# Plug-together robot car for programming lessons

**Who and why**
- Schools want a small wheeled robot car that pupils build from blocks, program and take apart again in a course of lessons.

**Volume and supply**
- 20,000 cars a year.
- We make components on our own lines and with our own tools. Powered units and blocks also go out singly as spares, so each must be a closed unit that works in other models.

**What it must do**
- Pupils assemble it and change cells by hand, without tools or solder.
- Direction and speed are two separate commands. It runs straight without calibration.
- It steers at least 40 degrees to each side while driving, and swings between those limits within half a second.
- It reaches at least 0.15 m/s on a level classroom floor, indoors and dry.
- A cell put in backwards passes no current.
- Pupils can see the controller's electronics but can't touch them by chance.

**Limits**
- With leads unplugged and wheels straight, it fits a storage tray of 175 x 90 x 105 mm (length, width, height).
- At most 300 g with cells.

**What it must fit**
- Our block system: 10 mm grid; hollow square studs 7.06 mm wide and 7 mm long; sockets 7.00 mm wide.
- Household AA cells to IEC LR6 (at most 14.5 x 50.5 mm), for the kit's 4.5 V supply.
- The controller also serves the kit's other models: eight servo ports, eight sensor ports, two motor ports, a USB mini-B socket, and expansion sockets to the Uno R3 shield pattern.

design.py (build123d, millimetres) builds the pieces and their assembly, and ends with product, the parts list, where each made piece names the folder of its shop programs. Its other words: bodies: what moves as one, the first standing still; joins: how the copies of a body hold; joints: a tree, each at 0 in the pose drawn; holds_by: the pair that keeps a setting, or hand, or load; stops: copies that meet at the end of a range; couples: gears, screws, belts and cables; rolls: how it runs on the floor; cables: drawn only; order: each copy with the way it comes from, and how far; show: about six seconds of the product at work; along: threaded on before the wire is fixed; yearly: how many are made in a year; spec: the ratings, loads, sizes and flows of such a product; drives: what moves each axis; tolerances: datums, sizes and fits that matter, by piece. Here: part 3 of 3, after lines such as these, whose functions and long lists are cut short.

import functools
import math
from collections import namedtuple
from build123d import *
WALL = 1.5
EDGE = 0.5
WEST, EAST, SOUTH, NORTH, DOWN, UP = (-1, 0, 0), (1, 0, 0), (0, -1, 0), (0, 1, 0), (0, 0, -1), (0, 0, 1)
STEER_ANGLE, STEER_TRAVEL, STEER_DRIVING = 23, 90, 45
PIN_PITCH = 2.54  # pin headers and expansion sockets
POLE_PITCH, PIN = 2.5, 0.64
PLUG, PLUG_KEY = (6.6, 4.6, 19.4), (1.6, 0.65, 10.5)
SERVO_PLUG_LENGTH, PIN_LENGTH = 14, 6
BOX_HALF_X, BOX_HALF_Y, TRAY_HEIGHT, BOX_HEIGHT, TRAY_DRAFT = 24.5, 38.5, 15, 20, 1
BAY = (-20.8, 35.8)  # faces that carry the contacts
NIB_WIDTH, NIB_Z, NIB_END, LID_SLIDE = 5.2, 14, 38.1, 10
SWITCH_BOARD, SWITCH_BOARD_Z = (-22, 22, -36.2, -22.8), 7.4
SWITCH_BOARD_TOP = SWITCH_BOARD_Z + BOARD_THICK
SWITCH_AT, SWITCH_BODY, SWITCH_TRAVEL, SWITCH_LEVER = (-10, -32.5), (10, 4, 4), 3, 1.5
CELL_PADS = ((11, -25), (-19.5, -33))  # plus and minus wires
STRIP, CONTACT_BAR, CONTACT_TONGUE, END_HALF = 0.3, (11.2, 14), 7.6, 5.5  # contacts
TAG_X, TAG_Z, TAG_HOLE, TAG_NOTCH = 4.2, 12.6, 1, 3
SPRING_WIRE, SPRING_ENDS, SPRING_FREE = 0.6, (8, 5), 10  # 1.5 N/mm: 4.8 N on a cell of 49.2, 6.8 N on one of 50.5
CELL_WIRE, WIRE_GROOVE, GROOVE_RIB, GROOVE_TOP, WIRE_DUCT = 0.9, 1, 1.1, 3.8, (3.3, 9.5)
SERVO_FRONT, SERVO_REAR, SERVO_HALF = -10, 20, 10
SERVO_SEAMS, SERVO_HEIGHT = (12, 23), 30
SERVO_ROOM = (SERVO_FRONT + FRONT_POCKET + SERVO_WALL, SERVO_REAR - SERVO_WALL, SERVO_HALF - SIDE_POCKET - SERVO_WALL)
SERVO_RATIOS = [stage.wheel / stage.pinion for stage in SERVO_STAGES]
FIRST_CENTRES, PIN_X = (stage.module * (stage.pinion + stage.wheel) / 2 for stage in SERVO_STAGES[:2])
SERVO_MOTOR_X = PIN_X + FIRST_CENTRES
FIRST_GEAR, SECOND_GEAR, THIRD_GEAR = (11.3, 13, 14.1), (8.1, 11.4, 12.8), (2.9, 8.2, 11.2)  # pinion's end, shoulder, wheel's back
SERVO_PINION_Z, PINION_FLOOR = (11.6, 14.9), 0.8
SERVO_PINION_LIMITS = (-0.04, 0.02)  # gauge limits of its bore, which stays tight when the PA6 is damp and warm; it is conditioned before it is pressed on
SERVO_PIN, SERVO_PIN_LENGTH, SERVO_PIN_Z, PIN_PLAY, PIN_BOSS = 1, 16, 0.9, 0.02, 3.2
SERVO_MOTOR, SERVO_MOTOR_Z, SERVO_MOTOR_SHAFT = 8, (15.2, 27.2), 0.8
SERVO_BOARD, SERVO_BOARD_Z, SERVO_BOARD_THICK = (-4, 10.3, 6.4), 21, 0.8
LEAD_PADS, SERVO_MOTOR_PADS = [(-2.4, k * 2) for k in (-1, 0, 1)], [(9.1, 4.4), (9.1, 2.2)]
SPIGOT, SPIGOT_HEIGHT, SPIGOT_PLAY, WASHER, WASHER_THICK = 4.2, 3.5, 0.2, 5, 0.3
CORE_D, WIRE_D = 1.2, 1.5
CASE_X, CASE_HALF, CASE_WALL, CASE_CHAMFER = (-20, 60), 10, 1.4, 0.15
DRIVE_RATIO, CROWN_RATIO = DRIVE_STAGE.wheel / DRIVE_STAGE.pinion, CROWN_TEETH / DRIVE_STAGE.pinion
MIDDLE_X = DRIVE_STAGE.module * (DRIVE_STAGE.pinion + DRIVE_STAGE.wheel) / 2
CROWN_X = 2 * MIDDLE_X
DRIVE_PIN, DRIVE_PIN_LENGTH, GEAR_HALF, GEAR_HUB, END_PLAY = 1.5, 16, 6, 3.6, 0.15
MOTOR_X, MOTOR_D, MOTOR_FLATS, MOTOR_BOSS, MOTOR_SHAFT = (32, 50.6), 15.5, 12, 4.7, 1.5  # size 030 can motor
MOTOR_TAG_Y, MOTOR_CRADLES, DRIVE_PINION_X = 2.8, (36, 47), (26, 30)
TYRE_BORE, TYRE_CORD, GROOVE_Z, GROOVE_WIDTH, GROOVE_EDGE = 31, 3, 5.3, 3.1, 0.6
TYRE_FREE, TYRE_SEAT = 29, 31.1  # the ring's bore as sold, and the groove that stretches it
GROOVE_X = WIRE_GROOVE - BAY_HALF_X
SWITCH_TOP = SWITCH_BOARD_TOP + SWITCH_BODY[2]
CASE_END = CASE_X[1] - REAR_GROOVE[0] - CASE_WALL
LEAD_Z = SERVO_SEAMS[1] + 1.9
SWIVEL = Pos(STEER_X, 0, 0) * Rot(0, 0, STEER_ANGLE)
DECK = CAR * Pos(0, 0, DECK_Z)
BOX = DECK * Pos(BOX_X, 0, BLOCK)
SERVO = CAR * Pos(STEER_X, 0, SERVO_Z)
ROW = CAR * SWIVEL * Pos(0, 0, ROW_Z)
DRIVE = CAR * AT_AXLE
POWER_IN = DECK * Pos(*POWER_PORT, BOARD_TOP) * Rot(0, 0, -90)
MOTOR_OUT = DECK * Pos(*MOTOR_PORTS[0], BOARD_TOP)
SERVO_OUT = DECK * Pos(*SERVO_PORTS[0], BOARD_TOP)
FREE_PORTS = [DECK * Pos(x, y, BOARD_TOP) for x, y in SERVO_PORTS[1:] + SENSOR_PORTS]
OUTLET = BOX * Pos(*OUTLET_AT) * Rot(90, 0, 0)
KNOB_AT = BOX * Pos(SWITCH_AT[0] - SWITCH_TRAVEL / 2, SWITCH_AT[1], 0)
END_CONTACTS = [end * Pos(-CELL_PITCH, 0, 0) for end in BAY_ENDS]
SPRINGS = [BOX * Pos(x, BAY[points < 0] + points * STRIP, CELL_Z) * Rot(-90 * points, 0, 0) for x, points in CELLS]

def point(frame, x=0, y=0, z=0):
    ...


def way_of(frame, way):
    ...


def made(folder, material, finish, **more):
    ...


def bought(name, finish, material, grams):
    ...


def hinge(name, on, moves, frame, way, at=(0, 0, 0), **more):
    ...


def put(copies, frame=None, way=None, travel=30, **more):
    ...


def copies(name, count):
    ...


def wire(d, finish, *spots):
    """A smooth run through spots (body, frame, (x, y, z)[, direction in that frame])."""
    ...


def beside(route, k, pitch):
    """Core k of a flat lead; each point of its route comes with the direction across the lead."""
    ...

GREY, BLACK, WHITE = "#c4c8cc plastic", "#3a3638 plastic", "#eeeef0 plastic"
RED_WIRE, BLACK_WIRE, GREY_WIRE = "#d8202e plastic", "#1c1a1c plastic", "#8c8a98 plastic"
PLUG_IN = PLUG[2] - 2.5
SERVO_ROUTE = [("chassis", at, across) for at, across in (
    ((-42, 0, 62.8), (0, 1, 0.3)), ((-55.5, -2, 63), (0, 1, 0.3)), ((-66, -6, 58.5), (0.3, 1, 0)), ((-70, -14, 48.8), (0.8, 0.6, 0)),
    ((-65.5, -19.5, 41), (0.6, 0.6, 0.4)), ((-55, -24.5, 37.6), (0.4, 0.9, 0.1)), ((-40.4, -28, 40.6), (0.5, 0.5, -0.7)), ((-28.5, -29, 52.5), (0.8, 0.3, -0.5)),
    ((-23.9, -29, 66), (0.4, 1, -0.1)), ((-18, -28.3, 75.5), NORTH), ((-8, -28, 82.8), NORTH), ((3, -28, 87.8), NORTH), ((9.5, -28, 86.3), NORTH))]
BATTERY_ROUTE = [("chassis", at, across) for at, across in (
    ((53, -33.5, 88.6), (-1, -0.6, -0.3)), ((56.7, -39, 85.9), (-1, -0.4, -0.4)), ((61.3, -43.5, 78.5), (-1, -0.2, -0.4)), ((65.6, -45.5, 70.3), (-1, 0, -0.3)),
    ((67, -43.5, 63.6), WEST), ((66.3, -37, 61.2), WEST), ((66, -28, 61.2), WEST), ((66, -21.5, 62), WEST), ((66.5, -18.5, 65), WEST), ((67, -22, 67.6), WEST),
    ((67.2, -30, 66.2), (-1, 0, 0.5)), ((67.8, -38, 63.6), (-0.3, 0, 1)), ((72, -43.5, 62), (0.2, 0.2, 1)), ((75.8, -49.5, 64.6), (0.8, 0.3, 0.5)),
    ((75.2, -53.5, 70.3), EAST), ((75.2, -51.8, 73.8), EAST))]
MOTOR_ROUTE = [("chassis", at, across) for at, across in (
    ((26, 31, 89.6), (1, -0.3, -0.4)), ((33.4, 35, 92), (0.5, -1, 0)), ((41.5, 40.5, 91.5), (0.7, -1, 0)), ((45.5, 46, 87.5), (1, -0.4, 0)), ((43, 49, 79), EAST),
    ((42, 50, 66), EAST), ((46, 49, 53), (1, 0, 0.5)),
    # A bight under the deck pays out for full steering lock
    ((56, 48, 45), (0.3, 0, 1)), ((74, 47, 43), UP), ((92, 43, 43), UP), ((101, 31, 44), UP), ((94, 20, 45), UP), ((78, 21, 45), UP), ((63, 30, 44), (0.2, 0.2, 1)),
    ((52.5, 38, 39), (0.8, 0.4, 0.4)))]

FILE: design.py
def leads():
    runs = []
    for k, finish in ((-1, GREY_WIRE), (0, BLACK_WIRE), (1, BLACK_WIRE)):
        pad_x, pad_y = LEAD_PADS[k + 1]
        runs.append(wire(CORE_D, finish, ("chassis", SERVO, (pad_x, pad_y, SERVO_BOARD_Z + SERVO_BOARD_THICK), UP),
                         ("chassis", SERVO, (SERVO_ROOM[0] + 1.5, k * CORE_D, LEAD_Z), WEST), ("chassis", SERVO, (SERVO_FRONT - 2, k * CORE_D, LEAD_Z), WEST),
                         *beside(SERVO_ROUTE, k, CORE_D),
                         ("chassis", SERVO_OUT, (0, k * PIN_PITCH, PIN_PITCH + SERVO_PLUG_LENGTH - 2.5), DOWN)))
    for side, finish in ((1, RED_WIRE), (-1, BLACK_WIRE)):
        pole = side * POLE_PITCH / 2
        runs.append(wire(WIRE_D, finish, ("chassis", POWER_IN, (pole, 0, PLUG_IN), UP), ("chassis", POWER_IN, (pole, 0, PLUG[2] + 0.5), UP),
                         *beside(BATTERY_ROUTE, side / 2, WIRE_D), ("chassis", OUTLET, (pole, 0, PLUG[2] + 0.5), DOWN), ("chassis", OUTLET, (pole, 0, PLUG_IN), DOWN)))
        core = side * WIRE_D / 2
        runs.append(wire(WIRE_D, finish, ("chassis", MOTOR_OUT, (-pole, 0, PLUG_IN), UP), ("chassis", MOTOR_OUT, (-pole, 0, PLUG[2] + 0.5), UP),
                         *beside(MOTOR_ROUTE, -side / 2, WIRE_D), ("steered", DRIVE, (CASE_X[1] + 9 - core, 8, 20), DOWN),
                         ("steered", DRIVE, (CASE_X[1] + 7 - core, 4 + core, 5)), ("steered", DRIVE, (CASE_X[1], core, 0), WEST), ("steered", DRIVE, (CASE_END, core, 0), WEST),
                         ("steered", DRIVE, (MOTOR_X[1] + 3, side * MOTOR_TAG_Y, 0), WEST)))
        over = SERVO_MOTOR_Z[1] + EDGE
        runs.append(wire(0.6, finish, ("chassis", SERVO, (*SERVO_MOTOR_PADS[side < 0], SERVO_BOARD_Z + SERVO_BOARD_THICK), UP),
                         ("chassis", SERVO, (SERVO_MOTOR_X - 4.6, side * 3.2, over - 0.8)), ("chassis", SERVO, (SERVO_MOTOR_X - 0.5, side * 2.35, over), EAST)))
    runs.append(wire(CELL_WIRE, RED_WIRE, ("chassis", END_CONTACTS[0], (TAG_X, TAG_Z, 0), DOWN), ("chassis", BOX, (*CELL_PADS[0], SWITCH_BOARD_TOP), DOWN)))
    x, duct, floor = GROOVE_X - WIRE_GROOVE / 2, BAY[1] - STRIP - CELL_WIRE / 2, WALL + CELL_WIRE / 2 + 0.1
    runs.append(wire(CELL_WIRE, BLACK_WIRE, ("chassis", END_CONTACTS[1], (-TAG_X, TAG_Z, STRIP + CELL_WIRE / 2), WEST), ("chassis", BOX, (x, duct, TAG_Z - 3), DOWN),
                     ("chassis", BOX, (x, duct, floor + 3), DOWN), ("chassis", BOX, (x, duct - 3, floor), SOUTH), ("chassis", BOX, (x, CELL_PADS[1][1] + 5, floor), SOUTH),
                     ("chassis", BOX, (*CELL_PADS[1], SWITCH_BOARD_Z), UP)))
    return runs


SERVO_MOTOR_NAME = "coreless DC motor 8 x 12, 4.5 V 0.6 A, 20000 rpm, 1.3 mN m stalled"
DRIVE_MOTOR_NAME = "DC can motor size 030, 4.5 V 0.8 A, 7000 rpm, 4 mN m stalled"
POT_NAME, SWITCH_NAME = "hollow-shaft servo potentiometer 5k", "slide switch SPDT 2 A, 3 mm travel"
SPRING_NAME = f"conical battery spring for AA, wire {SPRING_WIRE}, {SPRING_ENDS[0]} to {SPRING_ENDS[1]} across, 4 coils, free length {SPRING_FREE}, nickel plated"

SPRING_SEATS = list(zip(copies("Cell spring", 3), ("End contact-2", "Link contact-1", "Link contact-2")))
PORT_HEADERS, PORT_CAPS = copies("Port header", len(FREE_PORTS)), copies("Port cap", len(FREE_PORTS))

product = {
    "name": "Block-built steering robot car",
    "yearly": 20000,
    "pieces": {
        "Deck": made("deck", "ABS", GREY),
        "Controller board": made("controller_board", "FR4", "#27406e plastic"),
        "Controller cover": made("controller_cover", "PC", "clear"),
        "Key mat": made("key_mat", "silicone", "clear"),
        "Port cap": made("port_cap", "silicone", "clear"),
        "Battery tray": made("battery_tray", "ABS", BLACK),
        "Battery lid": made("battery_lid", "ABS", BLACK),
        "Switch cover": made("switch_cover", "ABS", BLACK),
        "Switch knob": made("switch_knob", "ABS", BLACK_WIRE),
        "Switch board": made("switch_board", "FR4", "green plastic"),
        "Link contact": made("link_contact", "steel DC01", "nickel"),
        "End contact": made("end_contact", "steel DC01", "nickel"),
        "Servo middle": made("servo_middle", "ABS", GREY),
        "Servo gear cover": made("servo_gear_cover", "ABS", GREY),
        "Servo cap": made("servo_cap", "ABS", GREY),
        "Output bush": made("output_bush", "acetal (POM)", WHITE),
        "Servo pinion": made("servo_pinion", "PA6", WHITE),
        "First gear": made("first_gear", "acetal (POM)", WHITE),
        "Second gear": made("second_gear", "PA6-GF30", WHITE),
        "Third gear": made("third_gear", "PA6-GF30", WHITE),
        "Output gear": made("output_gear", "PA6-GF30", WHITE),
        "Output spindle": made("output_spindle", "cold-heading steel C10C", "nickel"),
        "Servo board": made("servo_board", "FR4", "green plastic"),
        "Idler block": made("idler_block", "ABS", GREY),
        "Driven block": made("driven_block", "ABS", GREY),
        "Blue block": made("blue_block", "ABS", "#1496dc plastic"),
        "Aqua block": made("aqua_block", "ABS", "#96d2cd plastic"),
        "Upper shell": made("upper_shell", "ABS", GREY),
        "Lower shell": made("lower_shell", "ABS", GREY),
        "Drive pinion": made("drive_pinion", "acetal (POM)", WHITE),
        "Crown gear": made("crown_gear", "PA6", WHITE),
        "Middle gear": made("middle_gear", "PA6-GF30", WHITE),
        "Axle gear": made("axle_gear", "PA6", WHITE),
        "Axle": made("axle", "cold-heading steel C10C", "nickel"),
        "Wheel adapter": made("wheel_adapter", "ABS", GREY),
        "Wheel": made("wheel", "ABS", "#242122 plastic"),
        "Tyre": bought(f"NBR O-ring {TYRE_FREE} x {TYRE_CORD}, stretched on", "black rubber", "rubber NBR", 0.9),
        "Cell": {"bought": "CELL AA", "grams": 23},
        "Cell spring": bought(SPRING_NAME, "nickel", "spring steel", 0.25),
        "Board screw": {"bought": "TAPPING 2x6"},
        "Block screw": {"bought": "TAPPING 2x6"},
        "Box screw": {"bought": "TAPPING 2x10"},
        "Gearmotor screw": {"bought": "TAPPING 2x14"},
        "Servo screw": {"bought": "TAPPING 1.7x22"},
        "Idler washer": {"bought": "ISO7089 M2"},
        "Servo pin": {"bought": f"ISO2338 {SERVO_PIN}x{SERVO_PIN_LENGTH}"},
        "Drive pin": {"bought": f"ISO2338 {DRIVE_PIN}x{DRIVE_PIN_LENGTH}"},
        "Servo motor": bought(SERVO_MOTOR_NAME, "steel", "steel", 2.8),
        "Servo motor shaft": bought(SERVO_MOTOR_NAME, "steel", "steel", 0.06),
        "Drive motor": bought(DRIVE_MOTOR_NAME, "steel", "steel", 10.7),
        "Drive motor shaft": bought(DRIVE_MOTOR_NAME, "steel", "steel", 0.33),
        "Potentiometer": bought(POT_NAME, BLACK, "PBT-GF30", 0.7),
        "Potentiometer shaft": bought(POT_NAME, WHITE, "acetal (POM)", 0.05),
        "Switch": bought(SWITCH_NAME, "steel", "steel", 0.5),
        "Switch lever": bought(SWITCH_NAME, BLACK, "acetal (POM)", 0.05),
        "Capacitor": bought("ceramic disc capacitor 100 nF 50 V", "#c88a3c plastic", "ceramic", 0.1),
        "Lamp": bought("green LED 2 x 5, 10 mA", "#4f8f6e plastic", "epoxy", 0.2),
        "Grommet": bought("strain-relief grommet for a flat three-core lead", "black rubber", "rubber", 0.1),
        "Power header": bought("two-pole header 2.5 mm, 3 A", WHITE, "PA6", 0.3),
        "Motor header": bought("two-pole header 2.5 mm, 3 A", WHITE, "PA6", 0.3),
        "Outlet header": bought("angled two-pole header 2.5 mm, 3 A", WHITE, "PA6", 0.3),
        "Servo header": bought("pin header 1 x 3, 2.54 mm, 3 A", BLACK_WIRE, "PBT-GF30", 0.2),
        "Port header": bought("pin header 1 x 3, 2.54 mm, 3 A", BLACK_WIRE, "PBT-GF30", 0.2),
        "Plug": bought("keyed two-pole crimp plug 2.5 mm, 3 A", WHITE, "PA6", 0.6),
        "Servo plug": bought("three-pole servo plug 2.54 mm, 3 A", BLACK_WIRE, "PA6", 0.4),
    },
    "bodies": {
        "chassis": ["Deck-1"],
        "steered": ["Output gear-1", "Output spindle-1", "Potentiometer shaft-1", "Driven block-1", "Block screw-2", "Blue block-1", *copies("Aqua block", 2), "Upper shell-1", "Lower shell-1",
                    *copies("Gearmotor screw", 4), "Drive motor-1", "Capacitor-1", *copies("Drive pin", 2)],
        "wheels": ["Axle-1", "Axle gear-1", *copies("Wheel adapter", 2), *copies("Wheel", 2), *copies("Tyre", 2)],
        "middle gear": ["Middle gear-1"],
        "crown gear": ["Crown gear-1"],
        "drive rotor": ["Drive motor shaft-1", "Drive pinion-1"],
        "third gear": ["Third gear-1"],
        "second gear": ["Second gear-1"],
        "first gear": ["First gear-1"],
        "servo rotor": ["Servo motor shaft-1", "Servo pinion-1"],
        "idler": ["Idler block-1"],
        "slider": ["Switch lever-1", "Switch knob-1"],
    },
    "joins": [
        *([a, b, "press"] for a, b in (
            ("Servo middle-1", "Deck-1"), ("Battery tray-1", "Deck-1"), ("Aqua block-3", "Deck-1"), ("Blue block-2", "Aqua block-3"), ("Blue block-2", "Wheel-3"),
            ("Blue block-1", "Driven block-1"), ("Aqua block-1", "Blue block-1"), ("Aqua block-2", "Aqua block-1"), ("Upper shell-1", "Driven block-1"), ("Upper shell-1", "Aqua block-2"),
            ("Wheel-1", "Tyre-1"), ("Wheel-2", "Tyre-2"), ("Wheel adapter-1", "Wheel-1"), ("Wheel adapter-2", "Wheel-2"),
            ("Axle-1", "Wheel adapter-1"), ("Axle-1", "Wheel adapter-2"), ("Axle-1", "Axle gear-1"),
            ("Drive motor shaft-1", "Drive pinion-1"), ("Servo motor shaft-1", "Servo pinion-1"), ("Servo motor-1", "Servo middle-1"), ("Potentiometer-1", "Servo middle-1"),
            ("Output bush-1", "Servo gear cover-1"), ("Servo pin-1", "Servo gear cover-1"),
            ("Output spindle-1", "Output gear-1"), ("Output spindle-1", "Potentiometer shaft-1"), ("Output gear-1", "Driven block-1"),
            ("Key mat-1", "Controller cover-1"), ("Switch lever-1", "Switch knob-1"),
            ("Plug-1", "Power header-1"), ("Plug-2", "Motor header-1"), ("Plug-3", "Outlet header-1"), ("Servo plug-1", "Servo header-1"),
            *zip(PORT_CAPS, PORT_HEADERS),
            *((name, "Battery tray-1") for name in copies("Link contact", 2) + copies("End contact", 2)))),
        *([a, b, "solder"] for a, b in (
            ("Power header-1", "Controller board-1"), ("Motor header-1", "Controller board-1"), ("Servo header-1", "Controller board-1"), *((name, "Controller board-1") for name in PORT_HEADERS), ("Switch-1", "Switch board-1"),
            ("Lamp-1", "Switch board-1"), ("Outlet header-1", "Switch board-1"), ("Potentiometer-1", "Servo board-1"), ("Capacitor-1", "Drive motor-1"),
            *SPRING_SEATS)),
        ["Controller cover-1", "Deck-1", "snap"], ["Battery lid-1", "Switch cover-1", "snap"],
    ],
    "joints": [
        hinge("steering", "chassis", "steered", SERVO, UP, range=[-STEER_TRAVEL - STEER_ANGLE, STEER_TRAVEL - STEER_ANGLE]),
        hinge("drive", "steered", "wheels", DRIVE, NORTH),
        hinge("middle gear", "steered", "middle gear", DRIVE, NORTH, (MIDDLE_X, 0, 0)),
        hinge("crown gear", "steered", "crown gear", DRIVE, NORTH, (CROWN_X, 0, 0)),
        hinge("drive rotor", "steered", "drive rotor", DRIVE, EAST, (MOTOR_X[0], 0, 0)),
        hinge("third gear", "chassis", "third gear", SERVO, UP, (PIN_X, 0, THIRD_GEAR[1])),
        hinge("second gear", "chassis", "second gear", SERVO, UP, (0, 0, SECOND_GEAR[1])),
        hinge("first gear", "chassis", "first gear", SERVO, UP, (PIN_X, 0, FIRST_GEAR[1])),
        hinge("servo rotor", "chassis", "servo rotor", SERVO, UP, (SERVO_MOTOR_X, 0, SERVO_MOTOR_Z[0])),
        hinge("idler", "chassis", "idler", SERVO, UP, (0, 0, SERVO_HEIGHT + SPIGOT_HEIGHT / 2)),  # it spins freely, and nothing holds it
        {"name": "switch", "type": "slide", "on": "chassis", "moves": "slider", "at": point(KNOB_AT, z=SWITCH_TOP), "axis": way_of(BOX, EAST), "range": [0, SWITCH_TRAVEL],
         "holds_by": ["Switch-1", "Switch lever-1"]},
    ],
    "stops": [{"joint": "switch", "at": at, "between": ["Switch lever-1", "Switch-1"]} for at in (0, SWITCH_TRAVEL)],
    "couples": [
        {"follows": "third gear", "drive": "steering", "ratio": -SERVO_RATIOS[3], "between": ["Third gear-1", "Output gear-1"]},
        {"follows": "second gear", "drive": "third gear", "ratio": -SERVO_RATIOS[2], "between": ["Second gear-1", "Third gear-1"]},
        {"follows": "first gear", "drive": "second gear", "ratio": -SERVO_RATIOS[1], "between": ["First gear-1", "Second gear-1"]},
        {"follows": "servo rotor", "drive": "first gear", "ratio": -SERVO_RATIOS[0], "between": ["Servo pinion-1", "First gear-1"]},
        {"follows": "middle gear", "drive": "drive", "ratio": -DRIVE_RATIO, "between": ["Middle gear-1", "Axle gear-1"]},
        {"follows": "crown gear", "drive": "middle gear", "ratio": -DRIVE_RATIO, "between": ["Crown gear-1", "Middle gear-1"]},
        {"follows": "drive rotor", "drive": "crown gear", "ratio": CROWN_RATIO, "between": ["Drive pinion-1", "Crown gear-1"]},
    ],
    # Peak is the stalled motor behind its bridge and fuse, through its gears at 0.65 efficiency; speed is without load.
    "drives": [
        {"joint": "steering", "by": ["Servo motor-1", "Servo motor shaft-1"], "rated": 0.05, "peak": 0.16, "speed": 500, "brake": False},
        {"joint": "drive", "by": ["Drive motor-1", "Drive motor shaft-1"], "rated": 0.03, "peak": 0.12, "speed": 750, "brake": False},
    ],
    # The third wheel does not turn: it slides on its rim. On this narrow stance the car is for level floors, and its programs steer within STEER_DRIVING of straight ahead.
    "rolls": {"along": way_of(SWIVEL, WEST), "wheels": [["drive", "Tyre-1"], ["drive", "Tyre-2"]], "driven_by": "drive"},
    # Rails: 4.5 V from three AA cells, 1.5 A at most, through the box's resettable fuse, its slide switch (the only stop), a MOSFET that blocks a reversed supply,
    #   and the battery lead to the power header; 3.3 V, 40 mA, from the controller's regulator, for its microcontroller, serial bridge and sensor ports.
    # Drive motor, 0.68 A stalled: channel A of the controller's 1 A driver, through a resettable fuse that trips at 0.5 A, by the motor lead from port M1.
    # Servo motor, 0.53 A stalled: the servo board's H bridge, through a resettable fuse that trips at 0.42 A, by two short wires;
    #   that board takes 4.5 V and its pulse from port D9 by the flat lead.
    # Potentiometer: soldered into the servo board. There is no brake, encoder or outside sensor.
    "cables": leads(),
    "order": [
        put("Deck-1"),
        {"group": "controller", "steps": [put("Controller board-1"), put(["Power header-1", "Motor header-1", "Servo header-1"], DECK, UP), *(put(name, DECK, UP) for name in PORT_HEADERS)]},
        put("@controller", DECK, UP),
        put(copies("Board screw", 4), DECK, UP),
        {"group": "cover", "steps": [put("Controller cover-1"), put("Key mat-1", DECK, DOWN)]},
        put("@cover", DECK, UP),
        *(put(name, DECK, UP) for name in PORT_CAPS),

        {"group": "servo", "steps": [
            put("Servo gear cover-1"), put("Output bush-1", SERVO, DOWN), put("Servo pin-1", SERVO, UP),
            {"group": "output", "steps": [put("Output gear-1"), put("Output spindle-1", SERVO, UP)]},
            *(put(name, SERVO, UP) for name in ("@output", "Third gear-1", "Second gear-1", "First gear-1")),
            {"group": "middle layer", "steps": [
                put("Servo middle-1"),
                {"group": "servo motor", "steps": [put(["Servo motor-1", "Servo motor shaft-1"]), put("Servo pinion-1", SERVO, DOWN)]},
                put("@servo motor", SERVO, UP)]},
            put("@middle layer", SERVO, UP),
            put(["Potentiometer-1", "Potentiometer shaft-1"], SERVO, UP),
            put("Servo board-1", SERVO, UP),
            {"group": "cap", "steps": [put("Servo cap-1"), put("Grommet-1", SERVO, DOWN)]},
            put("@cap", SERVO, UP),
            put(copies("Servo screw", 4), SERVO, UP),
            put("Driven block-1", SERVO, DOWN), put("Block screw-2", SERVO, DOWN),
            put("Idler block-1", SERVO, UP), put("Idler washer-1", SERVO, UP), put("Block screw-1", SERVO, UP)]},
        {"group": "gearmotor", "steps": [
            put("Lower shell-1"),
            {"group": "motor", "steps": [put(["Drive motor-1", "Drive motor shaft-1"]), put("Drive pinion-1", DRIVE, WEST), put("Capacitor-1", DRIVE, EAST)]},
            {"group": "train", "steps": [
                put("Axle-1"), put("Axle gear-1", DRIVE, SOUTH),
                put("Middle gear-1", DRIVE, SOUTH), put("Drive pin-1", DRIVE, NORTH), put("Crown gear-1", DRIVE, SOUTH), put("Drive pin-2", DRIVE, NORTH),
                put("@motor", DRIVE, EAST)]},
            put("@train", DRIVE, UP),
            put("Upper shell-1", DRIVE, UP),
            put(copies("Gearmotor screw", 4), DRIVE, DOWN)]},
        {"group": "battery box", "steps": [
            put("Battery tray-1"),
            put("End contact-1", BOX, UP),
            *(step for (spring, seat), place in zip(SPRING_SEATS, SPRINGS) for step in (
                {"group": f"sprung {seat}", "steps": [put(seat), put(spring, place, UP)]}, put(f"@sprung {seat}", BOX, UP))),
            {"group": "switch", "steps": [put("Switch board-1"), put(["Switch-1", "Switch lever-1"], BOX, UP), put("Lamp-1", BOX, UP), put("Outlet header-1", BOX, DOWN),
                                          put("Switch knob-1", BOX, UP)]},
            put("@switch", BOX, UP),
            put("Switch cover-1", BOX, UP), put(copies("Box screw", 2), BOX, DOWN)]},
        {"group": "front", "steps": [
            put("@servo"),
            *(put(name, ROW, EAST) for name in ("Blue block-1", "Aqua block-1", "Aqua block-2")),
            put("@gearmotor", ROW, DOWN),
            *(step for k, way in ((1, SOUTH), (2, NORTH)) for step in (
                put(f"Wheel adapter-{k}", DRIVE, way), put(f"Wheel-{k}", DRIVE, way), put(f"Tyre-{k}", DRIVE, way)))]},
        put("@front", DECK, WEST, 100),
        *(put(name, DECK, DOWN) for name in ("Aqua block-3", "Blue block-2", "Wheel-3")),
        put("@battery box", BOX, UP),
        put(copies("Cell", 3), BOX, UP),
        put("Battery lid-1", path=[way_of(BOX, (0, LID_SLIDE, 0)), way_of(BOX, (0, 0, BOX_HEIGHT))]),
        put(["Plug-1", "Plug-2", "Servo plug-1"], DECK, UP), put("Plug-3", BOX, SOUTH),
    ],
    "show": [
        {"move": {"switch": SWITCH_TRAVEL}, "seconds": 0.4},
        {"move": {"drive": -540}, "seconds": 1.6},
        {"move": {"steering": -36}, "seconds": 1},
        {"move": {"steering": STEER_DRIVING - STEER_ANGLE}, "seconds": 1.2},
        {"move": {"steering": 0}, "seconds": 0.5},
        {"move": {"drive": 0}, "seconds": 1.6},
    ],
    "tolerances": {"Servo pinion": {"features": [{"at": [0, 0, sum(SERVO_PINION_Z) / 2], "size": list(SERVO_PINION_LIMITS)}]}},
    "spec": {"grams": 263, "volts": 4.5},
}
